Research groups in robotic surgery need a wrist that they can study on the bench. It is a small continuum manipulator, an arm that bends along its length instead of at joints, with a two-jaw grasper at its tip. An operator steers it by eye through a computer and practises picking up, moving and setting down small pegs. It is never sterilised and works dry, at room temperature.

A small instrument maker builds it to order, each for one laboratory. It is a middle-priced instrument. The maker has a small mill and lathe, printers for plastic and resin, and a bending brake. Local firms do laser cutting, moulding, casting, plating, springs and circuit boards, and catalogues supply the rest.

The unit stands on an optical table with M6 holes on a 25 mm grid. It takes power from a 6 V bench adapter with a 5.5 x 2.1 mm plug and commands over USB. A palm on a stop button must cut power to the drives, and the tip must then stay where it is. A damaged wrist must come off without disturbing the drives.

| Target | Value |
|---|---|
| Yearly volume | 5 |
| Payload at the jaws | 15 g |
| Sag under that payload | 1 mm at most |
| Grip at the jaws | at least 0.8 N |
| Advance, with 25° of tilt any way | at least 12 mm |
| Roll of the tool | 10° each way, repeatable to 3° |
| Jaws | open 60° while pitched 45° |
| Speed, both at once | advance 10 mm/s, jaws 90°/s |
| Tip and bending part, straight and shut | pass a 12 mm port |
| Whole unit, tip run out | 520 x 110 x 80 mm |
| Mass | 0.7 kg at most |
| Drive power | 18 W at most |
| Palm on the stop button | 200 N |

---

**What the tip asks**

The payload weighs 0.15 N. With a friction coefficient of 0.25 on two jaw faces, holding it takes 0.3 N of grip, so the 0.8 N target governs. The hard part is to get advance, tilt and a grasper through a 12 mm port.

**1. Six elastic legs that push and pull**

A backbone with pull-only tendons tilts well, but needs a separate slide to advance. A hexapod with rigid legs advances and tilts, but needs twelve tiny ball joints, each with play. I choose six elastic tubes from a guide plate to one platform. Moved together they advance it; moved differently they tilt it. The two legs of each pair go to different pairs on the platform.

The legs stand on a radius of 3.8 mm at the guide and 3.6 mm at the platform. A tilt of 25° takes 3.8 x 0.436 = 1.7 mm of stroke each way. A 20 mm servo stroke therefore leaves 16.6 mm of advance at full tilt.

**2. The tube: soft enough to bend, stiff enough to push**

Each leg is a superelastic nitinol tube, 0.6 mm outside and 0.4 mm inside, 66.5 mm long.

- Strain: 0.3 x 0.436 / 36 = 0.4% in an even arc. I allow 1%, since the bend won't be even. At 1%, steel would see about 2,000 MPa.
- Buckling: with a modulus of 60 GPa, EI is 306 N mm². At 55 mm of free length a leg bows at 4π² x 306 / 55² = 4 N.
- Load at full reach: the payload acts 74 mm beyond the guide plate, so the worst leg takes 0.147 x 74 / (3 x 3.8) = 1 N. Bending all six legs by 25° adds 6 x 306 x 0.436 / 53 / 11.4 = 1.3 N. The sum is 2.3 N.

**3. Jaw cords inside the legs**

Each jaw has one 0.25 mm aramid cord, knotted at its middle, with two runs. Four runs pull about 17 N in a grip. Led through the open middle, they would put 2.8 N on each leg; with the 2.3 N above, that exceeds 4 N. So each run goes through the bore of a leg. The tube that takes the reaction then surrounds the cord, and the pull can't bow it out.

The jaws turn on one 1 mm pin. Turned against each other they open; turned together they pitch. Each run meets its own groove tangentially at a radius of 3.0 mm.

**4. A stiff run to close, a soft run to open**

With two stiff runs on a jaw, each of 10.5 N/mm, a servo error of 0.2 mm would change the tension by 0.2 x 10.5 / 2 = 1 N. So the closing run hangs on a wire link, and its servo sets the jaw's angle. The opening run hangs on a 1.4 N/mm spring, drawn out 3 mm to 4.2 N; the same error changes it by under 0.3 N. In a grip, 6.6 N works against 1.8 N: 4.8 x 3.0 = 14 N mm, perhaps 12 after friction, or 1 N at 12 mm from the pin.

**5. Ten linear servos in two modules**

Bought servos with a lead screw and potentiometer suit five units a year better than motors with drums, and the screw and gears should hold with the power off.

| | Needed | Servo |
|---|---|---|
| Leg force | about 9 N (6.6 N of cord, 2.3 N of work) | 20 N |
| Leg speed | 10 mm/s | 12 mm/s |
| Cord force | 6.6 N | 10 N |
| Cord speed | 12 + 4.7 = 16.7 mm/s | 24 mm/s |
| Cord stroke | 20 (leg) + 9.5 (jaw) + 10 (grip and knots) = 39.5 mm | 40 mm |

All ten in one ring would be shorter, but a cord must enter its leg's root from behind. So the cord servos stand behind the leg servos, and the cords run through the middle of the leg module.

**6. Frame**

Three M4 rods tie the plates and the foot together. Servo thrust goes through the tails into aluminium 5052-H32: a bent tail plate of 2 mm for the legs and a bench foot of 3 mm for the cords. Aluminium spacers, with the cord plate clamped between them, close the loop of cord pull and leg thrust. The noses need only steadying, so the front and cord plates are 4 mm acrylic, laser-cut. The ten servos weigh 213 g, which is why the frame is sheet and not milled block.

The guide plate is 2.5 mm acrylic, 30 mm ahead of the front plate. At full stroke the arm nuts reach 1.3 mm past its rear face, so it is a three-armed star and they pass between its arms.

**7. Legs that turn in their arms**

Acrylic arms reach inward from the servo rods to the legs. A leg bonded in its arm would resist roll by twisting. Each root is therefore bonded in a nickel silver ferrule that turns between two steel washers, with 0.07 mm of end float.

**8. Power, leads and stop**

Ten servos at 0.3 A and 6 V ask 18 W with all of them stalled. One FR4 board carries a microcontroller module with a USB socket, and ten channels, each with its own fuse. The stop contact cuts the servo rail; the logic is fed ahead of it and keeps the positions. Leads run back through grommets and slots, or over the uprights, to keyed plugs. None goes to the tip.

The USB socket opens over one of the foot's table screws. A plug there hangs down to about 7.7 mm above the bench, and an M6 cap head would reach 3 + 6 = 9 mm. That hole therefore takes a button-head screw without a washer, which reaches 3 + 3.3 = 6.3 mm.

The button faces up on a shelf of the foot. A palm on the knob's front edge has a lever of 28 mm to the shelf's bend. In 2 mm sheet that would give 200 x 28 / (44 x 2² / 6) = 191 MPa, about the sheet's yield of 190 MPa. The foot is therefore bent from 3 mm, for 200 x 28 / (44 x 3² / 6) = 85 MPa.

**Making**

- Front, cord and guide plates and arms: laser-cut cast acrylic. Guide holes are drilled in a jig; arm tips are milled and drilled.
- Tail plate and foot: laser-cut and bent, with the rod holes drilled after bending so that their height is true. The button's hole lies 2.9 mm from the shelf's bend, so it too is bored after bending and stays round.
- Ferrules and collars: turned from capillary tube.
- Platform and jaws: resin-printed, pin holes drilled.
- Links bent from wire, springs coiled; board from a board supplier.
- Bought: servos, nitinol tube, cord, rods, nuts, spacers, washers, pin, microcontroller module, button, socket and connectors.

**Assembly and service**

1. Fit posts, grommets, cord servos and rods to the foot.
2. Slide on spacers, cord plate, spacers and the tail plate with its six servos; tighten against the spacers.
3. Add the front plate, its nuts finger-tight and sealed with varnish, then the guide plate's rear nuts.
4. On the bench, rivet the swivels dry, bond the legs, then fit cords, jaws and pin.
5. Put this wrist on as one. Tighten the arm nuts with the servos run out, where each leg locates its arm.
6. Hook on links and springs; fit the board, button and socket, and plug in.

The wrist comes off by nine nuts and four hooks.

**Check against the brief**

- Volume of 5: met; no piece made for it needs a mould or a die.
- Payload 15 g: to be tested; the simple sum above gives 2.3 N on a leg that bows at 4 N, but leaves out the side load that the slanted legs share, which must be added before release.
- Sag: to be tested. The estimate is 0.4 mm with the legs 6 mm out; it grows as they run further, so it must also be worked out and measured with them 20 mm out.
- Grip: to be tested; 1 N expected, depending on cord friction.
- Advance at 25° tilt: met, 16.6 mm.
- Roll: missed. Ten degrees is only 3.8 x 3.6 x sin 25° / 40 x 0.17 = 0.025 mm of leg stroke, far below the 0.2 mm that a servo repeats. The operator can only try to trim roll by eye. Sideways shift without tilt is as weak: 1 mm is about 0.04 mm of stroke. Before release, either a drive must be added that turns the whole arm until a camera sees the tool at the roll asked for, since the legs' own errors roll it by more than 3°, with the board holding all eleven drives to 18 W; or the buyer must confirm that the peg work can do without commanded roll. The model has no roll drive.
- Jaws: met; 45° + 30° = 75°, of 90° available.
- Speed: to be tested; the servos are rated at 12 and 24 mm/s, but may slow down under load.
- Port: met; the tip stays inside a 10.2 mm circle.
- Size: met without a roll drive, about 461 x 92 x 70 mm with the tip run out; a roll drive would have to fit within 520 x 110 x 80 mm too.
- Mass: estimated at 0.59 kg before any roll drive, to be weighed.
- Drive power: met, 18 W.
- Palm load: met by the sum, 85 MPa with the palm on the knob's front edge, against a yield of about 190 MPa; to be tested at that edge.
- Table grid and plug: met; the table screws stand 75 and 150 mm apart, multiples of 25 mm, and the socket is for a 5.5 x 2.1 mm plug. USB: to be tested; the module's socket faces the open side of the foot, over a table screw that must have a button head.
- Tip stays put after a stop: to be tested.
- Wrist removal: met; all ten servos stay screwed to the tail plate and the foot.
- Cost: not costed; parts and hours have to be added up to show whether it can sell at a middle price.

Trade-offs I accept: the tip has no sensor, and 0.2 mm of cord servo error is 4° of jaw. A cord's pull shortens its leg and arm by an estimated 0.016 mm per newton, which the controller must add to the stroke. An open jaw pushed shut beyond its preload gives on its spring. Nothing is sealed.

design.py (build123d, millimetres) builds the pieces and their assembly, and ends with product, the parts list, where each made piece names the folder of its shop programs. Part 1 of 2:

FILE: design.py
"""Parallel continuum manipulator: six push-pull legs carry a cord-driven two-jaw grasper."""
import math

from build123d import *


# Frame. x runs along the legs from the front plate's face; angles go round the axis from the top toward the front.
AXIS_HEIGHT = 31                    # the acrylic plates hang 1 clear of the bench
PLATE_FLATS, PLATE_THICK, PLATE_CORNER = 60, 4, 2
THIN_SHEET = 2.5                    # guide plate and arms
TIE_D, TIE_HOLE, TIE_RADIUS = 4, 4.3, 21.5
TIE_ANGLES = (-60, 60, 180)
TIE_LENGTH = 250
TIE_PROUD = 0.4
SPACER_D, SPACER_LONG = 7, 70       # two on each rod set the cord module
FRONT_WINDOW, TAIL_WINDOW = 12, 17  # the cords pass through
LEAD_SLOT, LEAD_SLOT_RADIUS = (16, 5), 24.5     # passes a servo's plug
GUIDE_X, GUIDE_ARM, GUIDE_BLEND = 30, 8.5, 14
SEAT_PLAY, LEAD_IN = 0.2, 0.3

# Nuts: across flats, height, thread (UNI 5587, ISO 4032, ISO 4035)
NUT_M4, NUT_M3, THIN_NUT_M8, NUT_M16 = (7, 4, 4), (5.5, 2.4, 3), (13, 4, 8), (19, 3, 16)
M3_HOLE = 3.2

# Linear servos, in parallel pairs; a seat is (angle of the pair, side)
PAIR_ANGLES, CORD_PAIR_ANGLES = (0, 120, 240), (60, 240)
SEATS, CORD_SEATS = ([(angle, side) for angle in angles for side in (-1, 1)] for angles in (PAIR_ANGLES, CORD_PAIR_ANGLES))
SERVO_RADIUS, SERVO_SPACING = 13.5, 11.4
LEG_STROKE = 20                     # the servo's own end leaves 0.6 between a leg's ferrule and the guide plate
CORD_STROKE = 40                    # a leg's 20, a jaw's 9.5, and 5 at each end for the grip and the knots
CORD_AHEAD = 10                     # with the jaws straight, a cord servo stands so much further out than its leg's
BODY_WIDE, BODY_HIGH, BODY_OFFSET, BODY_CORNER = 11, 12, 1.5, 1.2
DRIVE_LONG = 30                     # a body is so much longer than its stroke
TAIL_THREAD, PEG_D, PEG_LONG, PEG_AT = 7.5, 2.5, 1.8, 5     # the tail takes an M3 screw, and its peg clocks it
OUTLET_D, OUTLET_LONG, OUTLET_FROM_TAIL, OUTLET_HEIGHT = 3.6, 6, 28, 9.5
TUBE_SIDE, TUBE_BORE, TUBE_CORNER, TUBE_PROUD = 7.5, 6.7, 0.6, 9
CAP_THICK, CAP_STUD_D, CAP_STUD_BACK = 1.2, 2, 2
CAP_SPIGOT = 4.2
SLIDER_LONG, SLIDE_PLAY = 5, 0.1
ROD_D, END_D, END_THICK, STUD_D, STUD_LONG = 6, 5.8, 1, 3, 6
EYE_AT, EYE_WIDE, EYE_THICK, EYE_HOLE = 2.5, 3.6, 1.2, 1.1  # a cord servo's rod ends in an eye
END_GAP = 0.2                       # arm to cap with the rod right in
SHOULDER_IN = TUBE_PROUD + CAP_THICK + END_GAP

# Legs and their arms
LEG_D, LEG_BORE, LEG_LONG, LEG_HOLE, GUIDE_MOUTH = 0.6, 0.4, 66.5, 0.7, 0.9
GUIDE_RADIUS, TIP_RADIUS = 3.8, 3.6 # circles of the legs, at the guide plate and on the platform
LEG_SPREAD, TIP_SPREAD = 20, 15     # half the angle within a pair, likewise
ARM_BOSS, ARM_TIP = 6.8, 2.3
ARM_TIP_THICK, ARM_STEP, ARM_STEP_BLEND = 2.2, 1.5, 0.2     # the tip is milled to size, whatever the sheet measures
# A leg must turn in its arm, or the bundle couldn't roll. Its ferrule is a hollow shoulder rivet that runs between two loose washers:
# the head takes the leg's pull, and the collar, riveted on the shoulder, its thrust
FERRULE_HOLE, FERRULE_BORE, FERRULE_HEAD_LONG = 1.35, 0.65, 1.4
JOURNAL_PLAY, TAIL_PLAY = 0.05, 0.02
END_FLOAT, FLOAT_BAND = 0.07, 0.02  # the arm's tip and the journal's length are each held to plus or minus this band
WASHER_D, WASHER_THICK = 2.2, 0.1
COLLAR_D, COLLAR_BORE, COLLAR_LONG, COLLAR_SINK = 1.9, 1.05, 0.4, 0.05
RIM_D, RIM_HIGH = 1.6, 0.2          # the ferrule's tail, rolled over the collar (as DIN 7340)
FLEX_AT = 0.55                      # centre of bending, as a share of the free length
LEG_BEND, SOCKET_BEND = 35, 20      # degrees; 30 degrees of tilt strain a leg by about 1%

# Platform and jaws
TIP_X, TIP_SHIFT, TIP_TOWARD, TIP_TILT, TIP_ROLL = 73, 3, -60, 7, -14
FORK_ANGLE = 60                     # the fork opens toward this pair of legs
TIP_D, SOCKET_LONG, PIVOT_Z = 9, 4.2, 8
FORK_WIDE, FORK_BLEND = 6.8, 0.4
GROOVE_WIDE, BOND_FILLET_D, BOND_FILLET_LONG = 0.75, 1.1, 1.2       # each leg is bonded in an open groove
WELL_D, WELL_Z = 1.3, 2.2           # a well in the groove keys the epoxy
BOND_PLAY = 0.04
CORD_D = 0.25                       # pre-stretched aramid
PIN_D, PIN_LONG = 1, 9
BEAD_RADIUS, BEAD_HIGH = 1.6, 0.5   # the epoxy that holds the pin stands as a bead on one cheek
PIN_HOLE, PIN_DRILL = 1.03, 1.05    # cheeks and hubs are drawn as printed, and then drilled
JAW_PLAY = 0.2
GROOVE_DEEP, GROOVE_MOUTH, GROOVE_ROOT = 0.6, 0.6, 0.3
TUNNEL_HIGH, KNOT_HOLE, KNOT_RADIUS = 0.8, 1, 2.55          # the cord's way under the jaw's root, and its knot's pocket
ROOT_WIDE, ROOT_END, NECK_WIDE, NECK_AT = 4.4, 3.8, 2.4, 4.6
ROOT_BLEND, TUNNEL_CORNER = 2, 0.2  # a grip stretches the root: the gripping face blends into the hub, and the tunnel's roof is rounded
BLEND_RELIEF = 0.7                  # beside its root, each jaw is bevelled to clear the other's blend
SHOULDER_WIDE, SHOULDER_FROM, SHOULDER_TO = 5, 5.5, 7.6
JAW_LONG, JAW_TIP_WIDE, JAW_EDGE = 14, 3, 0.4
JAW_HIGH, JAW_TIP_HIGH = 2, 1.2
TEETH, TOOTH_PITCH, TOOTH_DEEP = 6, 1, 0.15
JAW_SWING = 90                      # to each side
CORD_LEGS = (1, 2, 4, 5)            # the four legs that carry a cord

# The run that shuts a jaw hangs on a wire link, so its servo sets the jaw's angle and takes the grip: 10.5 N/mm with its cord and leg.
# The run that opens it only keeps that one taut, by a tension spring of 1.4 N/mm, drawn out 3 to 4.2 N
LINKED, SPRUNG = (1, 3), (0, 2)     # of the four runs
LINK_WIRE, LINK_LONG, LINK_BEND, LINK_SLANT, LINK_TAIL = 0.8, 24, 1.6, 10, 3        # it swings into its eye, and stays in the open bay behind the tail plate over the whole stroke
SPRING_WIRE, SPRING_D, SPRING_COILS, SPRING_FREE, SPRING_FITTED = 0.6, 4.5, 16, 18, 21
HOOK_ANGLE = 240

# Bench foot and tail plate
FOOT_THICK, FOOT_BEND, FOOT_LONG, FOOT_WIDE, FOOT_HIGH, FOOT_TOP, FOOT_SKIRT, FOOT_CORNER = 3, 3, 146, 92, 53, 44, 10, 4     # in 2 mm, a palm on the knob's front edge would bring the shelf's bend to its yield
TAIL_THICK, TAIL_BEND = 2, 2
FOOT_WINDOW = (84, 40)
SHELF_LONG, SHELF_DROP, TOE_LONG = 30, 8, 30        # the panel's top is bent over as a shelf; the tail plate stands on a toe
BENCH_HOLE, BENCH_SLOT, BENCH_GRID, BENCH_FIRST = 6.6, 9, 75, 18.5      # M6 on the 25 mm grid of an optical table; the screw before the USB socket needs a button head, to clear the plug
GROMMET_AT, GROMMET_HOLE, GROMMET_BORE, GROMMET_D, GROMMET_LIP = (28.5, 18), 16, 13, 19, 1.5
STOP_AT, STOP_HOLE = 17, 16.2       # on the shelf, from the panel's face
JACK_AT, JACK_HOLE = (20, 30), 8.2
POST_D, POST_HIGH = 4.2, 8          # a self-clinching standoff, in a hole of its shank's size
PAN_HEAD, PAN_RECESS, PAN_LONG = (5.6, 2.4), (3, 0.7, 1.4), 8           # ISO 7045 M3

# Panel parts: diameter and length from the panel's face
JACK_RIM, JACK_THREAD, JACK_BODY, JACK_MOUTH, JACK_PIN_D = (10, 2), (8, 8), (6.5, 13), (5.7, 10), 2
STOP_RIM, STOP_THREAD, STOP_BODY, STOP_KNOB, STOP_STEM = (19, 5), (16, 10), (14, 22), (24, 8), (10, 10)
STOP_KNOB_UP, STOP_TRAVEL, STOP_TAB, STOP_TAB_PITCH, JACK_TAB_PITCH = 9, 4, (2.8, 0.5, 6), 7, 4

# Controller board, about its own centre
BOARD_LONG, BOARD_WIDE, BOARD_THICK, BOARD_CORNER = 116, 62, 1.6, 3
BOARD_HOLES = (108, 53)
BOARD_FROM_FLANGE = 68
MODULE, MODULE_AT = (21, 51, 1), (-22, -5.5)        # the microcontroller module, flush with the board's edge
USB_SOCKET, USB_WALL, USB_PROUD = (7.5, 5.6, 2.7), 0.4, 1.3
SOCKET_FIRST, SOCKET_PITCH, SOCKET_ROW = 42, 12, 24.5
POWER_SOCKET, STOP_SOCKET = (-37.5, 19), (-37.5, -16)
# Headers: body, plug, and pins as (count, pitch, pin, hole, how far they stand beside the body's middle)
PH = (4.5, 9.9, 6), (3.3, 8.7, 6.8), (4, 2, 0.5, 0.75, -0.55)           # JST PH, to the servos
VH = (8.5, 7.9, 9.4), (7.3, 6.7, 13), (2, 3.96, 1.1, 1.7, 0.55)         # JST VH, from the supply
MICRO_FIT = (4.4, 9.6, 9.9), (3.2, 6.4, 14), (2, 3, 0.7, 1.02, 0)       # Molex Micro-Fit, to the stop button: it mates with neither
MICRO_FIT_PEGS = (2, 9, 1.2, 1.27, 1.96)
PIN_TAIL, SOCKET_FLOOR, PLUG_KEY, PLUG_GRIP = 3, 1.5, 2, 0.04
CORE_D, WIRE_D = 0.8, 1.8                                               # 28 AWG to the servos, 20 AWG from the supply


def round_axis(radius, angle):
    """A place in a plate, at an angle from the top toward the front."""
    return Vector(-radius * math.sin(math.radians(angle)), radius * math.cos(math.radians(angle)))


def station(x):
    """The plane across the axis at x: its z points to the tip, its y up."""
    return Plane((x, 0, AXIS_HEIGHT), x_dir=(0, 1, 0), z_dir=(1, 0, 0)).location


def seat(angle, side, radius=SERVO_RADIUS):
    return Rot(0, 0, angle) * Pos(-side * SERVO_SPACING / 2, radius)


def guide_hole(angle, side):
    return round_axis(GUIDE_RADIUS, angle + side * LEG_SPREAD)


def tip_socket(angle, side):
    """The two legs of a pair go to different pairs of the platform, whose pattern is turned by 60 degrees."""
    return round_axis(TIP_RADIUS, angle + side * (60 - TIP_SPREAD) - FORK_ANGLE)


def point(place, x=0, y=0, z=0):
    return (place * Pos(x, y, z)).position


def way(place, x=0, y=0, z=1):
    return point(place, x, y, z) - place.position


def arm_to(angle, side):
    """Length of an arm from its servo to its leg, and the turn that points its x there."""
    reach = guide_hole(angle, side) - seat(angle, side).position
    return reach.length, Pos(seat(angle, side).position) * Rot(0, 0, math.degrees(math.atan2(reach.Y, reach.X)))


def body_long(stroke):
    return DRIVE_LONG + stroke


def tube_rear(stroke):
    return TUBE_PROUD - CAP_SPIGOT - stroke - SLIDER_LONG


ALONG, UP = Vector(1, 0, 0), Vector(0, 0, 1)
ON_FLOOR = (Align.CENTER, Align.CENTER, Align.MIN)
HANGING = (Align.CENTER, Align.CENTER, Align.MAX)
LEG_SERVOS = [seat(*s) for s in SEATS]
CORD_SERVOS = [seat(*s, SERVO_SPACING / 2) for s in CORD_SEATS]
TIE_PLACES = [round_axis(TIE_RADIUS, angle) for angle in TIE_ANGLES]
TIP_PLACE = station(TIP_X) * Rot(0, 0, TIP_TOWARD) * Pos(0, TIP_SHIFT) * Rot(-TIP_TILT, 0, 0) * Rot(0, 0, TIP_ROLL + FORK_ANGLE - TIP_TOWARD)
LEG_ARM_LONG = arm_to(*SEATS[0])[0]
TAIL_X = -PLATE_THICK - body_long(LEG_STROKE)
CORD_PLATE_X = TAIL_X - TAIL_THICK - SPACER_LONG - PLATE_THICK
FOOT_X = CORD_PLATE_X - SPACER_LONG - NUT_M4[1]
GROMMET_PLACES = [Vector(side * GROMMET_AT[0], GROMMET_AT[1] - AXIS_HEIGHT) for side in (-1, 1)]
BENCH_PLACES = [(-BENCH_FIRST - k * BENCH_GRID, side * BENCH_GRID / 2) for k in (0, 1) for side in (-1, 1)]
BOARD_HOLE_PLACES = [(a * BOARD_HOLES[0] / 2, b * BOARD_HOLES[1] / 2) for a in (-1, 1) for b in (-1, 1)]
SERVO_SOCKETS = [Pos(SOCKET_FIRST - k * SOCKET_PITCH, side * SOCKET_ROW) * Rot(0, 0, -90 * side) for side in (-1, 1) for k in range(5)]
# Each cord leaves its leg straight onto its own groove: a jaw has one in the plane of each of its two legs, and the pin lies midway between them.
INNER_LEG, OUTER_LEG = (tip_socket(*SEATS[k]) for k in (CORD_LEGS[0], CORD_LEGS[-1]))
PIVOT_Y, CORD_RADIUS = (INNER_LEG.Y + OUTER_LEG.Y) / 2, (INNER_LEG.Y - OUTER_LEG.Y) / 2
GROOVE_RADIUS = CORD_RADIUS - CORD_D / 2
HOOK_RADIUS = (SPRING_D - SPRING_WIRE) / 2
LINK_NECK = LINK_BEND * (2 * math.cos(math.radians(LINK_SLANT)) - 1) / math.sin(math.radians(LINK_SLANT))      # brings the shank into the line of pull
LINK_SHANK = LINK_LONG - 2 * (LINK_BEND * (1 + 2 * math.sin(math.radians(LINK_SLANT))) + LINK_NECK * math.cos(math.radians(LINK_SLANT)))
JOURNAL_D, RIVET_D = FERRULE_HOLE - JOURNAL_PLAY, COLLAR_BORE - TAIL_PLAY
ARM_ON_FERRULE = FERRULE_HEAD_LONG + END_FLOAT + WASHER_THICK       # from a leg's root, with the collar bearing
FERRULE_SHOULDER = ARM_ON_FERRULE + ARM_TIP_THICK + WASHER_THICK
UPRIGHT = [(FOOT_WIDE / 2, 0), (FOOT_WIDE / 2, FOOT_SKIRT), (FOOT_TOP / 2, FOOT_HIGH - SHELF_DROP), (FOOT_TOP / 2, FOOT_HIGH)]     # half an outline, as (y, z)


def nose_plate(servos):
    """What both acrylic plates share: a hexagon on the tie rods, with a window for each servo's nose."""
    with BuildSketch() as blank:
        RegularPolygon(PLATE_FLATS / 2, 6, major_radius=False)
        fillet(blank.vertices(), PLATE_CORNER)
        with Locations(*TIE_PLACES):
            Circle(TIE_HOLE / 2, mode=Mode.SUBTRACT)
        with Locations(*servos):
            RectangleRounded(TUBE_SIDE + SEAT_PLAY, TUBE_SIDE + SEAT_PLAY, TUBE_CORNER, mode=Mode.SUBTRACT)
    return blank.sketch


def make_front_plate():
    with BuildPart() as plate:
        extrude(nose_plate(LEG_SERVOS), PLATE_THICK)
        Hole(FRONT_WINDOW / 2)
    return plate.part


def make_cord_plate():
    with BuildPart() as plate:
        extrude(nose_plate(CORD_SERVOS), PLATE_THICK)
        with BuildSketch():
            with PolarLocations(LEAD_SLOT_RADIUS, len(PAIR_ANGLES), start_angle=90):
                SlotOverall(*LEAD_SLOT, rotation=90)
        extrude(amount=PLATE_THICK, mode=Mode.SUBTRACT)
    return plate.part


def upright_holes(servos):
    """The cut holes of an upright that carries these servos by their tails, as (place about the axis, diameter)."""
    return [*[(s.position, M3_HOLE) for s in servos], *[(point(s, y=PEG_AT), PEG_D + SEAT_PLAY) for s in servos], *[(p, GROMMET_HOLE) for p in GROMMET_PLACES]]


TAIL_HOLES, FOOT_HOLES = [*upright_holes(LEG_SERVOS), (Vector(), TAIL_WINDOW)], upright_holes(CORD_SERVOS)


def upright_sketch(holes):
    """An upright as seen from the tip, about the axis."""
    half = [(y, z - AXIS_HEIGHT) for y, z in UPRIGHT]
    with BuildSketch() as upright:
        Polygon(*half, *[(-y, z) for y, z in reversed(half)], align=None)
        fillet(upright.vertices().group_by(Axis.Y)[-1], FOOT_CORNER)
        for place, d in [*holes, *[(p, TIE_HOLE) for p in TIE_PLACES]]:
            with Locations(place):
                Circle(d / 2, mode=Mode.SUBTRACT)
    return upright.sketch


def make_tail_plate():
    """An angle of sheet that carries the six leg servos and stands on the bench. Its origin lies under their seat."""
    with BuildPart() as plate:
        with BuildSketch(Plane.XZ):
            for inset, mode in ((0, Mode.ADD), (TAIL_THICK, Mode.SUBTRACT)):
                with Locations((-inset, inset)):
                    RectangleRounded(2 * TOE_LONG, 2 * FOOT_HIGH, TAIL_BEND + TAIL_THICK - inset, align=(Align.MAX, Align.MIN), mode=mode)
        extrude(amount=FOOT_WIDE / 2, both=True)
        extrude(station(0) * upright_sketch(TAIL_HOLES), -TOE_LONG, mode=Mode.INTERSECT)
        fillet(plate.edges().filter_by(Axis.Z).group_by(Axis.X)[0], FOOT_CORNER)
        with BuildSketch():
            with Locations(*BENCH_PLACES[:2]):
                SlotOverall(BENCH_SLOT, BENCH_HOLE)
        extrude(amount=TAIL_THICK, mode=Mode.SUBTRACT)
    return plate.part


def make_guide_plate():
    with BuildPart() as plate:
        with BuildSketch() as star:
            for end in TIE_PLACES:
                SlotCenterPoint(end / 2, end, GUIDE_ARM)
            fillet(star.vertices().sort_by_distance((0, 0, 0))[:3], GUIDE_BLEND)
            with Locations(*TIE_PLACES):
                Circle(TIE_HOLE / 2, mode=Mode.SUBTRACT)
        extrude(amount=THIN_SHEET)
        for face in (Plane.XY.offset(THIN_SHEET), Plane.XY.reverse()):
            with Locations(*[face.shift_origin(face.origin + guide_hole(*s)) for s in SEATS]):
                CounterSinkHole(LEG_HOLE / 2, GUIDE_MOUTH / 2, counter_sink_angle=90)
    return plate.part


def make_leg_arm():
    """Tapers inward, so that the six tips pass one another."""
    slope = math.acos((ARM_BOSS - ARM_TIP) / 2 / LEG_ARM_LONG)
    out = Vector(math.cos(slope), math.sin(slope))
    root, tip = out * ARM_BOSS / 2, Vector(LEG_ARM_LONG, 0) + out * ARM_TIP / 2
    with BuildPart() as arm:
        with BuildSketch():
            with BuildLine():
                ThreePointArc(root, (-ARM_BOSS / 2, 0), (root.X, -root.Y))
                Line((root.X, -root.Y), (tip.X, -tip.Y))
                ThreePointArc((tip.X, -tip.Y), (LEG_ARM_LONG + ARM_TIP / 2, 0), tip)
                Line(tip, root)
            make_face()
            Circle(M3_HOLE / 2, mode=Mode.SUBTRACT)
        extrude(amount=THIN_SHEET)
        with BuildSketch(Plane.XZ):
            with Locations((LEG_ARM_LONG - ARM_STEP, ARM_TIP_THICK)):
                RectangleRounded(ARM_BOSS, THIN_SHEET, ARM_STEP_BLEND, align=Align.MIN)
        extrude(amount=ARM_BOSS / 2, both=True, mode=Mode.SUBTRACT)
        with Locations((LEG_ARM_LONG, 0)):
            Hole(FERRULE_HOLE / 2)
    return arm.part


def ferrule_blank(tail):
    """The ferrule as it is turned, with a straight tail of this length. Its origin is the rear of its head, where the leg ends."""
    with BuildPart() as blank:
        Cylinder(COLLAR_D / 2, FERRULE_HEAD_LONG, align=ON_FLOOR)
        Cylinder(JOURNAL_D / 2, FERRULE_SHOULDER, align=ON_FLOOR)
        Cylinder(RIVET_D / 2, FERRULE_SHOULDER + tail, align=ON_FLOOR)
        Hole(FERRULE_BORE / 2)
    return blank.part


def make_leg_ferrule():
    """As set: the tail is rolled over the collar, and its rounded mouth leads the leg in."""
    with BuildPart() as ferrule:
        add(ferrule_blank(COLLAR_LONG))
        with BuildSketch(Plane.XZ) as rim:
            with Locations((0, FERRULE_SHOULDER + COLLAR_LONG)):
                Polygon((FERRULE_BORE / 2, -COLLAR_SINK), (RIVET_D / 2, -COLLAR_SINK), (RIVET_D / 2 + COLLAR_SINK, 0), (RIM_D / 2, 0), (RIM_D / 2, RIM_HIGH), (FERRULE_BORE / 2, RIM_HIGH), align=None)
            fillet(rim.vertices().group_by(Axis.Y)[-1], 0.9 * RIM_HIGH)
        revolve(axis=Axis.Z)
    return ferrule.part


def make_leg_collar():
    with BuildPart() as collar:
        Cylinder(COLLAR_D / 2, COLLAR_LONG, align=ON_FLOOR)
        with Locations((0, 0, COLLAR_LONG)):
            CounterSinkHole(COLLAR_BORE / 2, COLLAR_BORE / 2 + COLLAR_SINK, counter_sink_angle=90)
    return collar.part


def make_cord_link():
    """A straight wire with a hook at each end. Its origin is the crown of the hook that hangs in the servo's eye."""
    with BuildPart() as link:
        with BuildLine(Plane.XZ) as half:
            tail = Line((-LINK_BEND, LINK_BEND + LINK_TAIL), (-LINK_BEND, LINK_BEND))
            hook = JernArc(tail @ 1, tail % 1, LINK_BEND, 180 + LINK_SLANT)
            neck = Line(hook @ 1, hook @ 1 + (hook % 1) * LINK_NECK)
            crank = JernArc(neck @ 1, neck % 1, LINK_BEND, -LINK_SLANT)
            Line(crank @ 1, (0, LINK_LONG / 2))
        with BuildSketch(Plane.XY.offset(LINK_BEND + LINK_TAIL)):
            with Locations((-LINK_BEND, 0)):
                Circle(LINK_WIRE / 2)
        sweep(path=half.line)
        mirror(about=Plane.XY.offset(LINK_LONG / 2))
    return link.part


def make_cord_spring():
    bend_at, coil_at = SPRING_D / 2, SPRING_D - SPRING_WIRE
    with BuildPart() as spring:
        with BuildLine(Plane.XZ) as hook:
            Line((HOOK_RADIUS, coil_at + SPRING_WIRE), (HOOK_RADIUS, bend_at))
            CenterArc((0, bend_at), HOOK_RADIUS, 0, -HOOK_ANGLE)
        with BuildSketch(Plane.XY.offset(coil_at + SPRING_WIRE)):
            with Locations((HOOK_RADIUS, 0)):
                Circle(0.49 * SPRING_WIRE)
        sweep(path=hook.line)
        mirror(about=Plane.XY.offset(SPRING_FITTED / 2))
        with BuildSketch(Plane.XY.offset(coil_at)):
            Circle(SPRING_D / 2)
            Circle(SPRING_D / 2 - SPRING_WIRE, mode=Mode.SUBTRACT)
        extrude(amount=SPRING_FITTED - 2 * coil_at)
    return spring.part


def platform_section():
    with BuildSketch(Plane.XZ) as section:
        with BuildLine():
            Polyline((0, PIVOT_Z + TIP_D / 2), (0, 0), (TIP_D / 2, 0), (TIP_D / 2, PIVOT_Z))
            CenterArc((0, PIVOT_Z), TIP_D / 2, 0, 90)
        make_face()
    return section.sketch


def make_platform():
    with BuildPart() as platform:
        revolve(platform_section(), axis=Axis.Z)
        chamfer(platform.edges().filter_by(GeomType.CIRCLE).sort_by(Axis.Z)[0], LEAD_IN)
        with BuildSketch(Plane.XZ):
            with Locations((0, SOCKET_LONG)):
                RectangleRounded(FORK_WIDE, 2 * TIP_D, FORK_BLEND, align=(Align.CENTER, Align.MIN))
        extrude(amount=TIP_D, both=True, mode=Mode.SUBTRACT)
        with BuildSketch():     # an open groove for each leg
            for s in SEATS:
                SlotCenterPoint(tip_socket(*s) * 1.25, tip_socket(*s), GROOVE_WIDE)
        extrude(amount=SOCKET_LONG, mode=Mode.SUBTRACT)
        with Locations(*[tip_socket(*s) + (0, 0, WELL_Z) for s in SEATS]):
            Sphere(WELL_D / 2, mode=Mode.SUBTRACT)
        with Locations(Plane.YZ.shift_origin((0, PIVOT_Y, PIVOT_Z))):
            Hole(PIN_HOLE / 2)
    return platform.part


def make_jaw():
    """About the pin, which lies along x; the gripping face is y = 0. Both jaws are this piece."""
    hub_from, hub_to, hub_radius = JAW_PLAY / 2, FORK_WIDE / 2 - JAW_PLAY, GROOVE_RADIUS + GROOVE_DEEP
    edge = [(ROOT_WIDE / 2, ROOT_END), (NECK_WIDE / 2, NECK_AT), (SHOULDER_WIDE / 2, SHOULDER_FROM), (SHOULDER_WIDE / 2, SHOULDER_TO), (JAW_TIP_WIDE / 2, JAW_LONG)]
    with BuildPart() as jaw:
        with BuildSketch(Plane.XZ) as plan:
            Polygon((hub_from, ROOT_END), (hub_from, 0), (ROOT_WIDE / 2, 0), *edge, *[(-x, z) for x, z in reversed(edge)], align=None)
            fillet([v for v in plan.vertices() if ROOT_END < v.Y < SHOULDER_TO], 2 * JAW_EDGE)
        extrude(amount=JAW_HIGH, both=True)
        with BuildSketch(Plane.YZ) as side:
            Polygon((0, 0), (JAW_HIGH, 0), (JAW_HIGH, SHOULDER_TO), (JAW_TIP_HIGH, JAW_LONG), (0, JAW_LONG), align=None)
            Circle(hub_radius)
            fillet(side.vertices().sort_by_distance((0, hub_radius, 0))[0], ROOT_BLEND)
        extrude(amount=hub_to, both=True, mode=Mode.INTERSECT)
        fillet([e for e in jaw.edges() if e.bounding_box().min.Y > 0.1 and e.center().Z > SHOULDER_TO + 0.1], JAW_EDGE)
        with BuildSketch(Plane.YZ.offset(hub_from)):
            Polygon((-JAW_HIGH, ROOT_END), (BLEND_RELIEF, ROOT_END), (0, SHOULDER_FROM), (-JAW_HIGH, SHOULDER_FROM), align=None)
        extrude(amount=-hub_to, mode=Mode.SUBTRACT)
        with BuildSketch(Plane.YZ.offset(hub_from)):
            Circle(hub_radius)
        extrude(amount=hub_to - hub_from)
        with BuildSketch() as grooves:
            for leg in (INNER_LEG, OUTER_LEG):
                with Locations((leg.X, GROOVE_RADIUS)):
                    Polygon((-GROOVE_ROOT / 2, 0), (GROOVE_ROOT / 2, 0), (GROOVE_MOUTH / 2, TUNNEL_HIGH), (-GROOVE_MOUTH / 2, TUNNEL_HIGH), align=None)
            fillet(grooves.vertices().group_by(Axis.Y)[-1], TUNNEL_CORNER)
        revolve(axis=Axis.X, mode=Mode.SUBTRACT)
        with BuildSketch(Plane.YZ):
            with Locations(*[(0, JAW_LONG - (k + 1) * TOOTH_PITCH) for k in range(TEETH)]):
                RegularPolygon(TOOTH_DEEP, 4)
            with Locations((0, KNOT_RADIUS)):       # joins the two grooves; the cord's middle is knotted and glued in it
                Circle(KNOT_HOLE / 2)
        extrude(amount=hub_to, both=True, mode=Mode.SUBTRACT)
        with Locations(Plane.YZ):
            Hole(PIN_HOLE / 2)
    return jaw.part


def leg_curve(k):
    """The free length of leg k: it leaves the guide plate and meets the platform square."""
    start, end = point(station(GUIDE_X + THIN_SHEET), *guide_hole(*SEATS[k])), point(TIP_PLACE, *tip_socket(*SEATS[k]))
    third = (end - start).length / 3
    return Edge.make_bezier(start, start + ALONG * third, end - way(TIP_PLACE) * third, end)


def leg_root(k):
    return leg_curve(k) @ 0 - ALONG * (LEG_LONG - SOCKET_LONG - leg_curve(k).length)


def make_leg(k):
    """All six legs are the same straight superelastic tube, each drawn as it is sprung from its arm to the platform; its origin is its root."""
    free = leg_curve(k).translate(-leg_root(k))
    with BuildPart() as leg:
        with BuildLine() as path:
            Line((0, 0, 0), free @ 0)
            add(free)
        with BuildSketch(Plane.YZ):
            Circle(LEG_D / 2)
            Circle(LEG_BORE / 2, mode=Mode.SUBTRACT)
        sweep(path=path.line)
    return leg.part


def make_leg_end():
    """The last few millimetres of the same tube, which lie potted in the platform and stay straight; drawn apart from the length that bends"""
    return make_sleeve(LEG_D, LEG_BORE, SOCKET_LONG)


def make_leg_bond():
    """The epoxy as it sets round a leg: a bead in the well, a film in the groove and a fillet at its mouth."""
    film, mouth = (GROOVE_WIDE - BOND_PLAY) / 2, -WELL_Z - BOND_PLAY
    with BuildPart() as bond:
        Sphere((WELL_D - BOND_PLAY) / 2)
        Cylinder(film, -mouth, align=HANGING)
        with Locations((0, 0, mouth)):
            Cone(film, BOND_FILLET_D / 2, BOND_FILLET_LONG, align=HANGING)
        Hole((LEG_D + BOND_PLAY / 2) / 2)
    return bond.part


def make_pin_bond():
    """The bead of epoxy over one end of the jaws' pin, about the platform's origin."""
    with BuildPart() as bead:
        with Locations((TIP_D / 2 + BEAD_HIGH - BEAD_RADIUS, PIVOT_Y, PIVOT_Z)):
            Sphere(BEAD_RADIUS)
        revolve(platform_section(), axis=Axis.Z, mode=Mode.SUBTRACT)
        with Locations((0, PIVOT_Y, PIVOT_Z)):
            Cylinder(PIN_HOLE / 2, PIN_LONG, rotation=(0, 90, 0), mode=Mode.SUBTRACT)
    return bead.part


def make_foot():
    """A tray with two upright ends: one carries the cord servos, the other is the panel, with a shelf for the stop button. Its origin lies under the servos' seat."""
    outer = FOOT_BEND + FOOT_THICK
    with BuildPart() as foot:
        with BuildSketch(Plane.XZ):
            for inset, mode in ((0, Mode.ADD), (FOOT_THICK, Mode.SUBTRACT)):
                with Locations((-FOOT_LONG / 2, FOOT_HIGH / 2)):
                    RectangleRounded(FOOT_LONG - 2 * inset, FOOT_HIGH - 2 * inset, outer - inset, mode=mode)
            with Locations((0, FOOT_HIGH)):
                Rectangle(FOOT_LONG - SHELF_LONG, FOOT_HIGH - outer, align=Align.MAX, mode=Mode.SUBTRACT)
        extrude(amount=FOOT_WIDE / 2, both=True)
        with BuildSketch(Plane.YZ):
            Polygon(*UPRIGHT, *[(-y, z) for y, z in reversed(UPRIGHT)], align=None)
        extrude(amount=-FOOT_LONG, mode=Mode.INTERSECT)
        fillet([e for e in foot.edges().filter_by(Axis.Z) if abs(e.center().X + FOOT_LONG - SHELF_LONG) < 0.1], FOOT_CORNER)
        with BuildSketch(Plane(station(0))):
            add(upright_sketch(FOOT_HOLES))
            with Locations((0, outer - AXIS_HEIGHT)):
                Rectangle(FOOT_WIDE, outer, align=(Align.CENTER, Align.MAX), mode=Mode.SUBTRACT)
        extrude(amount=-FOOT_THICK)
        with BuildSketch(Plane.YZ.offset(-FOOT_LONG)):
            with Locations(JACK_AT):
                Circle(JACK_HOLE / 2)
        extrude(amount=FOOT_THICK, mode=Mode.SUBTRACT)
        with Locations((STOP_AT - FOOT_LONG, 0, FOOT_HIGH)):
            Hole(STOP_HOLE / 2, FOOT_THICK)
        with BuildSketch():
            with Locations((-BOARD_FROM_FLANGE, 0)):
                RectangleRounded(*FOOT_WINDOW, FOOT_CORNER)
                with Locations(*BOARD_HOLE_PLACES):
                    Circle(POST_D / 2)
            with Locations(*BENCH_PLACES):
                Circle(BENCH_HOLE / 2)
        extrude(amount=FOOT_THICK, mode=Mode.SUBTRACT)
    return foot.part


def header_pins(pins):
    count, pitch, _, _, row = pins
    return [Vector(row, (k - (count - 1) / 2) * pitch) for k in range(count)]


def make_board():
    with BuildPart() as board:
        with BuildSketch():
            RectangleRounded(BOARD_LONG, BOARD_WIDE, BOARD_CORNER)
            with Locations(*BOARD_HOLE_PLACES):
                Circle(M3_HOLE / 2, mode=Mode.SUBTRACT)
            for places, pins in ((SERVO_SOCKETS, PH[2]), ([POWER_SOCKET], VH[2]), ([STOP_SOCKET], MICRO_FIT[2]), ([STOP_SOCKET], MICRO_FIT_PEGS)):
                with Locations(*places), Locations(*header_pins(pins)):
                    Circle(pins[3] / 2, mode=Mode.SUBTRACT)
        extrude(amount=BOARD_THICK)
    return board.part


# The bought linear servo. Its origin is the shoulder of its body; motor, gears, lead screw and potentiometer stay undrawn.
def make_servo_body(stroke):
    tail = Plane.XY.offset(-body_long(stroke))
    with BuildPart() as body:
        with BuildSketch():
            with Locations((0, BODY_OFFSET)):
                RectangleRounded(BODY_WIDE, BODY_HIGH, BODY_CORNER)
        extrude(amount=-body_long(stroke))
        with BuildSketch():
            RectangleRounded(TUBE_SIDE, TUBE_SIDE, TUBE_CORNER)
        extrude(amount=tube_rear(stroke), mode=Mode.SUBTRACT)
        with Locations(tail), Locations((0, PEG_AT)):
            Cylinder(PEG_D / 2, PEG_LONG, align=HANGING)
        chamfer(body.edges().group_by(Axis.Z)[0], LEAD_IN)
        with Locations(tail):
            Cylinder(STUD_D / 2, TAIL_THREAD, align=ON_FLOOR, mode=Mode.SUBTRACT)
        with BuildSketch(tail.offset(OUTLET_FROM_TAIL)):
            SlotCenterPoint((0, OUTLET_HEIGHT - OUTLET_D / 2), (0, OUTLET_HEIGHT), OUTLET_D)
        extrude(amount=OUTLET_LONG)
    return body.part


def make_servo_tube(stroke):
    with BuildPart() as tube:
        with BuildSketch(Plane.XY.offset(tube_rear(stroke))):
            RectangleRounded(TUBE_SIDE, TUBE_SIDE, TUBE_CORNER)
            Rectangle(TUBE_BORE, TUBE_BORE, mode=Mode.SUBTRACT)
        extrude(amount=TUBE_PROUD - tube_rear(stroke))
        with Locations(Plane.YZ.shift_origin((0, 0, TUBE_PROUD - CAP_STUD_BACK))):
            Hole(CAP_STUD_D / 2)
    return tube.part


def make_servo_cap():
    """The nose bush; two studs hold it in the tube."""
    with BuildPart() as cap:
        with BuildSketch(Plane.XY.offset(TUBE_PROUD)):
            RectangleRounded(TUBE_SIDE, TUBE_SIDE, TUBE_CORNER)
        extrude(amount=CAP_THICK)
        chamfer(cap.edges().group_by(Axis.Z)[-1], LEAD_IN)
        with Locations((0, 0, TUBE_PROUD)):
            Box(TUBE_BORE, TUBE_BORE, CAP_SPIGOT, align=HANGING)
        with Locations((0, 0, TUBE_PROUD - CAP_STUD_BACK)):
            Cylinder(CAP_STUD_D / 2, TUBE_SIDE, rotation=(0, 90, 0))
        Hole((ROD_D + SLIDE_PLAY) / 2)
    return cap.part


def make_servo_rod(stroke):
    """Its origin is the shoulder that the arm bears on. The square nut at its root keeps it from turning."""
    with BuildPart() as rod:
        with Locations((0, 0, tube_rear(stroke) - SHOULDER_IN)):
            Box(TUBE_BORE - SLIDE_PLAY, TUBE_BORE - SLIDE_PLAY, SLIDER_LONG, align=ON_FLOOR)
            Cylinder(ROD_D / 2, SHOULDER_IN - tube_rear(stroke) - END_THICK, align=ON_FLOOR)
    return rod.part


def make_servo_end():
    with BuildPart() as end:
        Cylinder(END_D / 2, END_THICK, align=HANGING)
        Cylinder(STUD_D / 2, STUD_LONG, align=ON_FLOOR)
        chamfer(end.edges().sort_by(Axis.Z)[-1], STUD_D / 6)
    return end.part


def make_servo_eye():
    with BuildPart() as eye:
        Cylinder(END_D / 2, END_THICK, align=HANGING)
        with BuildSketch(Plane.YZ):
            Rectangle(EYE_WIDE, EYE_AT, align=(Align.CENTER, Align.MIN))
            with Locations((0, EYE_AT)):
                Circle(EYE_WIDE / 2)
                Circle(EYE_HOLE / 2, mode=Mode.SUBTRACT)
        extrude(amount=EYE_THICK / 2, both=True)
    return eye.part


def make_nut(flats, high, thread):
    corner = flats / math.sqrt(3)
    bevel = (corner - flats / 2) * 0.8
    with BuildPart() as nut:
        with BuildSketch():
            RegularPolygon(corner, 6)
        extrude(amount=high)
        with BuildSketch(Plane.XZ):
            Polygon((thread / 2, 0), (flats / 2, 0), (corner + 0.01, bevel), (corner + 0.01, high - bevel), (flats / 2, high), (thread / 2, high), align=None)
        revolve(axis=Axis.Z, mode=Mode.INTERSECT)
    return nut.part


def make_tie_rod():
    with BuildPart() as rod:
        Cylinder(TIE_D / 2, TIE_LENGTH, align=HANGING)
        chamfer(rod.edges().filter_by(GeomType.CIRCLE), TIE_D / 10)
    return rod.part


def make_jaw_pin():
    with BuildPart() as pin:
        Cylinder(PIN_D / 2, PIN_LONG, align=ON_FLOOR)
        chamfer(pin.edges().filter_by(GeomType.CIRCLE), PIN_D / 10)
    return pin.part


def make_sleeve(outside, bore, long):
    with BuildPart() as sleeve:
        Cylinder(outside / 2, long, align=ON_FLOOR)
        Hole(bore / 2)
    return sleeve.part


def make_pan_screw():
    (head_d, head_high), (slot_long, slot_wide, slot_deep) = PAN_HEAD, PAN_RECESS
    with BuildPart() as screw:
        Cylinder(head_d / 2, head_high, align=ON_FLOOR)
        fillet(screw.edges().sort_by(Axis.Z)[-1], head_high / 2)
        Cylinder(STUD_D / 2, PAN_LONG, align=HANGING)
        chamfer(screw.edges().sort_by(Axis.Z)[0], LEAD_IN)
        with BuildSketch(Plane.XY.offset(head_high)):
            Rectangle(slot_long, slot_wide)
            Rectangle(slot_wide, slot_long)
        extrude(amount=-slot_deep, mode=Mode.SUBTRACT)
    return screw.part


def make_grommet(sheet):
    with BuildPart() as grommet:
        Cylinder(GROMMET_D / 2, sheet + 2 * GROMMET_LIP)
        Hole(GROMMET_BORE / 2)
        fillet(grommet.edges().filter_by(GeomType.CIRCLE), GROMMET_LIP / 2)
        with BuildSketch():
            Circle(GROMMET_D)
            Circle(GROMMET_HOLE / 2, mode=Mode.SUBTRACT)
        extrude(amount=sheet / 2, both=True, mode=Mode.SUBTRACT)
    return grommet.part


def make_supply_jack():  # panel socket for a 5.5 x 2.1 plug
    with BuildPart() as jack:
        Cylinder(JACK_RIM[0] / 2, JACK_RIM[1], align=ON_FLOOR)
        for d, long in (JACK_THREAD, JACK_BODY):
            Cylinder(d / 2, long, align=HANGING)
        with Locations((0, 0, JACK_RIM[1])):
            Cylinder(JACK_MOUTH[0] / 2, JACK_MOUTH[1], align=HANGING, mode=Mode.SUBTRACT)
            Cylinder(JACK_PIN_D / 2, JACK_MOUTH[1], align=HANGING)
    return jack.part


def make_stop_switch():  # for a 16 mm panel hole (IEC 60947-5-1)
    with BuildPart() as switch:
        Cylinder(STOP_RIM[0] / 2, STOP_RIM[1], align=ON_FLOOR)
        for d, long in (STOP_THREAD, STOP_BODY):
            Cylinder(d / 2, long, align=HANGING)
        with Locations((0, 0, -STOP_BODY[1])), GridLocations(0, STOP_TAB_PITCH, 1, 2):
            Box(*STOP_TAB, align=HANGING)
        with Locations((0, 0, STOP_RIM[1])):
            Cylinder((STOP_STEM[0] + SLIDE_PLAY) / 2, STOP_STEM[1], align=HANGING, mode=Mode.SUBTRACT)
    return switch.part


def make_stop_knob():
    with BuildPart() as knob:
        with Locations((0, 0, STOP_KNOB_UP)):
            Cylinder(STOP_KNOB[0] / 2, STOP_KNOB[1], align=ON_FLOOR)
            fillet(knob.edges().sort_by(Axis.Z)[-1], STOP_KNOB[1] / 2)
            Cylinder(STOP_STEM[0] / 2, STOP_STEM[1], align=HANGING)
    return knob.part


def make_socket(outside, plug, *pin_rows):
    with BuildPart() as socket:
        Box(*outside, align=ON_FLOOR)
        for pins in pin_rows:
            with Locations(*header_pins(pins)):
                Cylinder(pins[2] / 2, PIN_TAIL, align=HANGING)
        with Locations((0, 0, SOCKET_FLOOR)):
            Box(*plug, align=ON_FLOOR, mode=Mode.SUBTRACT)
            Box(outside[0], PLUG_KEY, plug[2], align=(Align.MIN, Align.CENTER, Align.MIN), mode=Mode.SUBTRACT)
    return socket.part


def make_controller_module():
    """Soldered flat to the board by its castellated edges; its USB socket opens toward -y."""
    with BuildPart() as module:
        Box(*MODULE, align=ON_FLOOR)
        with Locations((0, (USB_SOCKET[1] - MODULE[1]) / 2 - USB_PROUD, MODULE[2])):
            Box(*USB_SOCKET, align=ON_FLOOR)
        with Locations((0, -MODULE[1] / 2 - USB_PROUD, MODULE[2] + USB_SOCKET[2] / 2)):
            Box(USB_SOCKET[0] - 2 * USB_WALL, 2 * (USB_SOCKET[1] - USB_WALL), USB_SOCKET[2] - 2 * USB_WALL, mode=Mode.SUBTRACT)
    return module.part


def make_plug(outside, plug):
    with BuildPart() as housing:
        Box(plug[0] + PLUG_GRIP, plug[1] + PLUG_GRIP, plug[2], align=ON_FLOOR)
        Box(outside[0] / 2, PLUG_KEY, plug[2], align=(Align.MIN, Align.CENTER, Align.MIN))
    return housing.part


# Places
ARM_XS = [leg_root(k).X + ARM_ON_FERRULE for k in range(len(SEATS))]
LEG_OUTS = [x + PLATE_THICK - SHOULDER_IN for x in ARM_XS]      # how far each servo stands out
CORD_OUTS = [LEG_OUTS[k] + CORD_AHEAD for k in CORD_LEGS]
LEG_CASES = [station(-PLATE_THICK) * servo for servo in LEG_SERVOS]
CORD_CASES = [station(FOOT_X + body_long(CORD_STROKE)) * servo for servo in CORD_SERVOS]
LEG_RODS, CORD_RODS = ([case * Pos(0, 0, SHOULDER_IN + out) for case, out in zip(*module)] for module in ((LEG_CASES, LEG_OUTS), (CORD_CASES, CORD_OUTS)))
TAIL_PLACES = [station(x) * servo * Rot(180, 0, 0) for x, servos in ((TAIL_X - TAIL_THICK, LEG_SERVOS), (FOOT_X - FOOT_THICK, CORD_SERVOS)) for servo in servos]
ARM_TIPS = [station(x) * Pos(guide_hole(*s)) for x, s in zip(ARM_XS, SEATS)]
EYES = [point(rod, z=EYE_AT) for rod in CORD_RODS]
SPRING_PLACES = {n: CORD_RODS[n] * Pos(0, 0, EYE_AT - SPRING_WIRE / 2) for n in SPRUNG}
LINK_AIMS = {n: (leg_root(CORD_LEGS[n]) - EYES[n]).normalized() for n in LINKED}
LINK_PLACES = {n: Plane(EYES[n], x_dir=way(CORD_RODS[n], 0, 1, 0).cross(aim), z_dir=aim).location for n, aim in LINK_AIMS.items()}
HOOKS = {**{n: point(place, z=SPRING_FITTED) for n, place in SPRING_PLACES.items()}, **{n: point(place, z=LINK_LONG + LINK_WIRE / 2) for n, place in LINK_PLACES.items()}}
BOND_PLACES = [TIP_PLACE * Pos(tip_socket(*s)) * Pos(0, 0, WELL_Z) for s in SEATS]
PIVOT_PLACE = TIP_PLACE * Pos(0, PIVOT_Y, PIVOT_Z)
JAW_PLACES = [PIVOT_PLACE * Rot(0, 0, turn) for turn in (180, 0)]
NUT_XS = (FOOT_X - FOOT_THICK - NUT_M4[1], FOOT_X, TAIL_X, 0, GUIDE_X - NUT_M4[1], GUIDE_X + THIN_SHEET)
NUT_PLACES = [station(x) * Pos(place) * Rot(0, 0, 30 * (x > 0 and k == 0)) for x in NUT_XS for k, place in enumerate(TIE_PLACES)]
BOARD_PLACE = Pos(FOOT_X - BOARD_FROM_FLANGE, 0, POST_HIGH)
STOP_PLACE = Pos(FOOT_X - FOOT_LONG + STOP_AT, 0, FOOT_HIGH)
JACK_PLACE = Pos(FOOT_X - FOOT_LONG, *JACK_AT) * Rot(0, -90, 0)
SERVO_SOCKET_PLACES = [BOARD_PLACE * Pos(0, 0, BOARD_THICK) * place for place in SERVO_SOCKETS]
POWER_SOCKET_PLACE, STOP_SOCKET_PLACE = (BOARD_PLACE * Pos(*at, BOARD_THICK) for at in (POWER_SOCKET, STOP_SOCKET))


def flex_centre(k):
    return leg_curve(k) @ FLEX_AT


def platform_move(advance, pitch=0, yaw=0, roll=0, side=0):
    """The bundle bends in an arc, so the platform swings about the middle of the legs' free length."""
    middle = Vector((GUIDE_X + THIN_SHEET + TIP_X + advance) / 2, 0, AXIS_HEIGHT)
    return Pos(middle + (0, side, 0)) * Rot(0, -pitch, yaw) * Rot(roll, 0, 0) * Pos(ALONG * advance - middle)


def leg_strokes(move):
    """Inverse kinematics: the six strokes for a move of the platform. Each leg is taken to bend about one centre and at its socket"""
    strokes = []
    for k, bond in enumerate(BOND_PLACES):
        link, reach = (bond.position - flex_centre(k)).length, (move * bond).position - flex_centre(k)
        strokes.append(reach.X - math.sqrt(link ** 2 - reach.Y ** 2 - reach.Z ** 2))
    return strokes


def names(piece, count, first=1):
    return [f"{piece}-{k}" for k in range(first, first + count)]


if __name__ == "__main__":
    servo_body, servo_tube, servo_rod, servo_end = make_servo_body(LEG_STROKE), make_servo_tube(LEG_STROKE), make_servo_rod(LEG_STROKE), make_servo_end()
    cord_body, cord_tube, cord_rod, cord_eye = make_servo_body(CORD_STROKE), make_servo_tube(CORD_STROKE), make_servo_rod(CORD_STROKE), make_servo_eye()
    servo_cap, cord_cap, leg_arm, jaw, cord_spring = make_servo_cap(), make_servo_cap(), make_leg_arm(), make_jaw(), make_cord_spring()
    tie_rod, tie_nut, spacer, arm_nut = make_tie_rod(), make_nut(*NUT_M4), make_sleeve(SPACER_D, TIE_HOLE, SPACER_LONG), make_nut(*NUT_M3)
    ferrule, washer, collar = make_leg_ferrule(), make_sleeve(WASHER_D, FERRULE_HOLE, WASHER_THICK), make_leg_collar()
    bond, post, tail_screw, board_screw = make_leg_bond(), make_sleeve(POST_D, STUD_D, POST_HIGH), make_pan_screw(), make_pan_screw()
    foot_grommet, tail_grommet = make_grommet(FOOT_THICK), make_grommet(TAIL_THICK)
    leg_end, cord_link, servo_socket, servo_plug = make_leg_end(), make_cord_link(), make_socket(*PH), make_plug(*PH[:2])
    assembly = Compound(children=[
        station(-PLATE_THICK) * make_front_plate(),  # Front plate-1
        station(GUIDE_X) * make_guide_plate(),  # Guide plate-1
        station(CORD_PLATE_X) * make_cord_plate(),  # Cord plate-1
        Pos(TAIL_X, 0, 0) * make_tail_plate(),  # Tail plate-1
        *[station(NUT_XS[-1] + NUT_M4[1] + TIE_PROUD) * Pos(place) * tie_rod for place in TIE_PLACES],  # Tie rod
        *[place * tie_nut for place in NUT_PLACES],  # Tie nut
        *[station(x) * Pos(place) * spacer for x in (CORD_PLATE_X - SPACER_LONG, CORD_PLATE_X + PLATE_THICK) for place in TIE_PLACES],  # Spacer
        *[place * servo_body for place in LEG_CASES],  # Servo body
        *[place * servo_tube for place in LEG_CASES],  # Servo tube
        *[place * servo_cap for place in LEG_CASES],  # Servo cap
        *[place * servo_rod for place in LEG_RODS],  # Servo rod
        *[place * servo_end for place in LEG_RODS],  # Servo rod end
        *[place * cord_body for place in CORD_CASES],  # Cord servo body
        *[place * cord_tube for place in CORD_CASES],  # Cord servo tube
        *[place * cord_cap for place in CORD_CASES],  # Cord servo cap
        *[place * cord_rod for place in CORD_RODS],  # Cord servo rod
        *[place * cord_eye for place in CORD_RODS],  # Cord servo eye
        *[place * tail_screw for place in TAIL_PLACES],  # Tail screw
        *[place * cord_spring for place in SPRING_PLACES.values()],  # Cord spring
        *[place * cord_link for place in LINK_PLACES.values()],  # Cord link
        *[station(x) * arm_to(*s)[1] * leg_arm for x, s in zip(ARM_XS, SEATS)],  # Leg arm
        *[place * Pos(0, 0, THIN_SHEET) * arm_nut for place in LEG_RODS],  # Arm nut
        Pos(leg_root(0)) * make_leg(0),  # Leg A-1
        Pos(leg_root(1)) * make_leg(1),  # Leg B-1
        Pos(leg_root(2)) * make_leg(2),  # Leg C-1
        Pos(leg_root(3)) * make_leg(3),  # Leg D-1
        Pos(leg_root(4)) * make_leg(4),  # Leg E-1
        Pos(leg_root(5)) * make_leg(5),  # Leg F-1
        *[place * Pos(0, 0, -ARM_ON_FERRULE) * ferrule for place in ARM_TIPS],  # Leg ferrule
        *[place * Pos(0, 0, z) * washer for z in (ARM_TIP_THICK, -WASHER_THICK) for place in ARM_TIPS],  # Thrust washer

        *[place * Pos(0, 0, ARM_TIP_THICK + WASHER_THICK) * collar for place in ARM_TIPS],  # Leg collar
        *[place * Pos(0, 0, -WELL_Z) * leg_end for place in BOND_PLACES],  # Leg end
        *[place * bond for place in BOND_PLACES],  # Leg bond
        TIP_PLACE * make_platform(),  # Platform-1
        *[place * jaw for place in JAW_PLACES],  # Jaw
        PIVOT_PLACE * Rot(0, 90, 0) * Pos(0, 0, -PIN_LONG / 2) * make_jaw_pin(),  # Jaw pin-1
        TIP_PLACE * make_pin_bond(),  # Pin bond-1
        Pos(FOOT_X, 0, 0) * make_foot(),  # Bench foot-1
        *[station(FOOT_X - FOOT_THICK / 2) * Pos(place) * foot_grommet for place in GROMMET_PLACES],  # Foot grommet
        *[station(TAIL_X - TAIL_THICK / 2) * Pos(place) * tail_grommet for place in GROMMET_PLACES],  # Tail grommet
        *[BOARD_PLACE * Pos(*place, -POST_HIGH) * post for place in BOARD_HOLE_PLACES],  # Board post
        BOARD_PLACE * make_board(),  # Controller board-1
        BOARD_PLACE * Pos(*MODULE_AT, BOARD_THICK) * make_controller_module(),  # Controller module-1
        *[BOARD_PLACE * Pos(*place, BOARD_THICK) * board_screw for place in BOARD_HOLE_PLACES],  # Board screw
        *[place * servo_socket for place in SERVO_SOCKET_PLACES],  # Servo socket
        *[place * Pos(0, 0, SOCKET_FLOOR) * servo_plug for place in SERVO_SOCKET_PLACES],  # Servo plug
        POWER_SOCKET_PLACE * make_socket(*VH),  # Power socket-1
        POWER_SOCKET_PLACE * Pos(0, 0, SOCKET_FLOOR) * make_plug(*VH[:2]),  # Power plug-1
        STOP_SOCKET_PLACE * make_socket(*MICRO_FIT, MICRO_FIT_PEGS),  # Stop socket-1
        STOP_SOCKET_PLACE * Pos(0, 0, SOCKET_FLOOR) * make_plug(*MICRO_FIT[:2]),  # Stop plug-1
        JACK_PLACE * make_supply_jack(),  # Supply jack-1
        JACK_PLACE * Pos(0, 0, -FOOT_THICK - THIN_NUT_M8[1]) * make_nut(*THIN_NUT_M8),  # Jack nut-1
        STOP_PLACE * make_stop_switch(),  # Stop button switch-1
        STOP_PLACE * make_stop_knob(),  # Stop button knob-1
        STOP_PLACE * Pos(0, 0, -FOOT_THICK - NUT_M16[1]) * make_nut(*NUT_M16),  # Stop button nut-1
    ])

    LEGS = "ABCDEF"
    SERVO = f"micro linear servo 6 V 0.3 A, {LEG_STROKE} mm stroke, 20 N, 12 mm/s, 100:1 gears, lead screw and potentiometer with position output"
    CORD_SERVO = f"micro linear servo 6 V 0.3 A, {CORD_STROKE} mm stroke, 10 N, 24 mm/s, 50:1 gears, lead screw and potentiometer with position output"
    TUBE = f"superelastic nitinol tube {LEG_D} x {LEG_BORE}, {LEG_LONG} long, both mouths rounded"
    STOP = "emergency stop button 16 mm, latching, 1 NC contact 5 A"
    SERVO_PARTS = ("Servo body", "Servo tube", "Servo cap", "Servo rod", "Servo rod end")
    CORD_SERVO_PARTS = ("Cord servo body", "Cord servo tube", "Cord servo cap", "Cord servo rod", "Cord servo eye")
    HEADERS = (("Servo", 10), ("Power", 1), ("Stop", 1))
    SLIDES, CORD_SLIDES = [f"leg {n}" for n in LEGS], [f"cord {LEGS[k]}" for k in CORD_LEGS]
    CORD_ENDS = [("jaw 2", 1), ("jaw 1", 1), ("jaw 1", -1), ("jaw 2", -1)]      # the jaw, and over or under its hub
    PER_DEGREE = CORD_RADIUS * math.pi / 180
    CORES = ("white plastic", "red plastic", "black plastic", "#6a3d9a plastic")    # pulse, 6 V, return, position
    # Each servo's lead: the passage that it takes (0 and 1: the grommets; 2: over the uprights), its lane there, and its socket
    LEADS = [(2, 1, 9), (2, 0, 4), (0, 1, 1), (0, 0, 0), (1, 0, 5), (1, 1, 6), (2, -1, 3), (0, 2, 2), (1, -1, 7), (1, 2, 8)]

    def cord(n, k):
        """From a loop on its link's or spring's hook, through the leg module and the leg's bore, straight on to the hub and a quarter round it to the knot."""
        jaw_body, up = CORD_ENDS[n]
        forward, socket = way(TIP_PLACE), tip_socket(*SEATS[k])
        return {"d": CORD_D, "finish": "#d8b83a plastic", "through": [
            [f"cord end {LEGS[k]}", HOOKS[n], (leg_root(k) - HOOKS[n]).normalized()],
            [f"leg rod {LEGS[k]}", leg_root(k), ALONG],
            [f"leg rod {LEGS[k]}", leg_curve(k) @ 0, ALONG],
            ["platform", leg_curve(k) @ 1, forward],
            ["platform", point(TIP_PLACE, socket.X, socket.Y, PIVOT_Z), forward],
            [jaw_body, point(PIVOT_PLACE, socket.X, 0, CORD_RADIUS), way(TIP_PLACE, 0, -up, 0)]]}

    def servo_core(n, core):
        """One of a lead's four cores: from the servo's outlet, back through the uprights and the cord plate, and down into its plug."""
        passage, lane, socket = LEADS[n]
        beside = (core - (len(CORES) - 1) / 2) * CORE_D
        case, stroke = (LEG_CASES[n], LEG_STROKE) if n < len(SEATS) else (CORD_CASES[n - len(SEATS)], CORD_STROKE)
        if passage == 2:
            gate = slot = Vector((lane - 0.5) * 4 * CORE_D + beside, LEAD_SLOT_RADIUS)
        else:
            turn = Rot(0, 0, PAIR_ANGLES[passage + 1])
            across = point(turn, beside, (lane - 0.5) * 2 * CORE_D)
            gate, slot = GROMMET_PLACES[passage] + across, point(turn, y=LEAD_SLOT_RADIUS) + across
        stations = [(TAIL_X + GROMMET_LIP, gate), (TAIL_X - TAIL_THICK - GROMMET_LIP, gate), (CORD_PLATE_X + PLATE_THICK, slot), (CORD_PLATE_X, slot)] * (n < len(SEATS))
        stations += [(FOOT_X + GROMMET_LIP, gate), (FOOT_X - FOOT_THICK - GROMMET_LIP, gate)]
        run = [point(case, beside, OUTLET_HEIGHT, OUTLET_FROM_TAIL - body_long(stroke)), *[point(station(x), at.X, at.Y) for x, at in stations]]
        plug = point(SERVO_SOCKET_PLACES[socket], *header_pins(PH[2])[core] + (0, 0, SOCKET_FLOOR + PH[1][2]))
        crest = Vector(plug.X + 7, plug.Y + beside, plug.Z + 10 + 2 * (socket % 5))
        over = [["frame", crest, -ALONG]] if passage < 2 else []
        return {"d": CORE_D, "finish": CORES[core], "through": [*[["frame", p, -ALONG] for p in run], *over, ["frame", plug, -UP]]}

    def power_wire(start, socket, header, pole, colour):
        plug = point(socket, *header_pins(header[2])[pole] + (0, 0, SOCKET_FLOOR + header[1][2]))
        crest = plug + (-7, 0, 8)
        return {"d": WIRE_D, "finish": colour, "through": [["frame", start, ALONG], ["frame", crest, ALONG], ["frame", plug, -UP]]}

    def fit_servo(parts, k, screw):
        return [{"put": [f"{piece}-{k}" for piece in parts], "from": [1, 0, 0], "travel": 10}, {"put": [f"Tail screw-{screw}"], "from": [-1, 0, 0], "travel": 12}]

    def fit_leg(k, n):
        """The swivel is stacked on a guide pin and riveted dry. The leg is pushed through it, coated behind the head and drawn back flush; the washers get silicone oil once that bond has set."""
        stack = [{"put": [copy], "from": [-1, 0, 0], "travel": 5} for copy in (f"Thrust washer-{k}", f"Leg arm-{k}", f"Thrust washer-{k + 6}", f"Leg ferrule-{k}")]
        return [{"put": [f"Leg {n}-1", f"Leg end-{k}"], "in_place": "threaded"}, {"group": f"arm {n}", "steps": [{"put": [f"Leg collar-{k}"]}, *stack]},
                {"put": [f"@arm {n}"], "from": [-1, 0, 0], "travel": 8}]

    def pose(seconds, jaws, *platform):
        """Each cord servo follows its leg, and adds its jaw's turn."""
        strokes, turns = leg_strokes(platform_move(*platform)), dict(zip(("jaw 1", "jaw 2"), jaws))
        strokes += [strokes[k] - up * PER_DEGREE * turns[name] for k, (name, up) in zip(CORD_LEGS, CORD_ENDS)]
        return {"move": {**{name: round(stroke, 3) for name, stroke in zip(SLIDES + CORD_SLIDES, strokes)}, **turns}, "seconds": seconds}

    def servo_pieces(parts, name, stroke, grams):
        looks = (("PA6-GF30", "black plastic"), ("aluminium 6063-T6", "aluminium"), ("acetal (POM)", "black plastic"), ("aluminium 6061-T6", "aluminium"), ("PA6-GF30", "black plastic"))
        pieces = {part: {"bought": name, "material": material, "finish": finish, "grams": g} for part, (material, finish), g in zip(parts, looks, grams)}
        pieces[parts[0]]["threads"] = [{"male": False, "d": STUD_D, "pitch": 0.5, "from": [0, 0, -body_long(stroke)], "to": [0, 0, TAIL_THREAD - body_long(stroke)]}]
        return pieces

    leg_servo = servo_pieces(SERVO_PARTS, SERVO, LEG_STROKE, (15, 0.9, 0.2, 2.3, 0.1))
    leg_servo["Servo rod end"]["threads"] = [{"male": True, "d": STUD_D, "pitch": 0.5, "from": [0, 0, 0], "to": [0, 0, STUD_LONG]}]

    product = {
        "name": "Parallel continuum manipulator, a surgical robot with a cord-driven grasper",
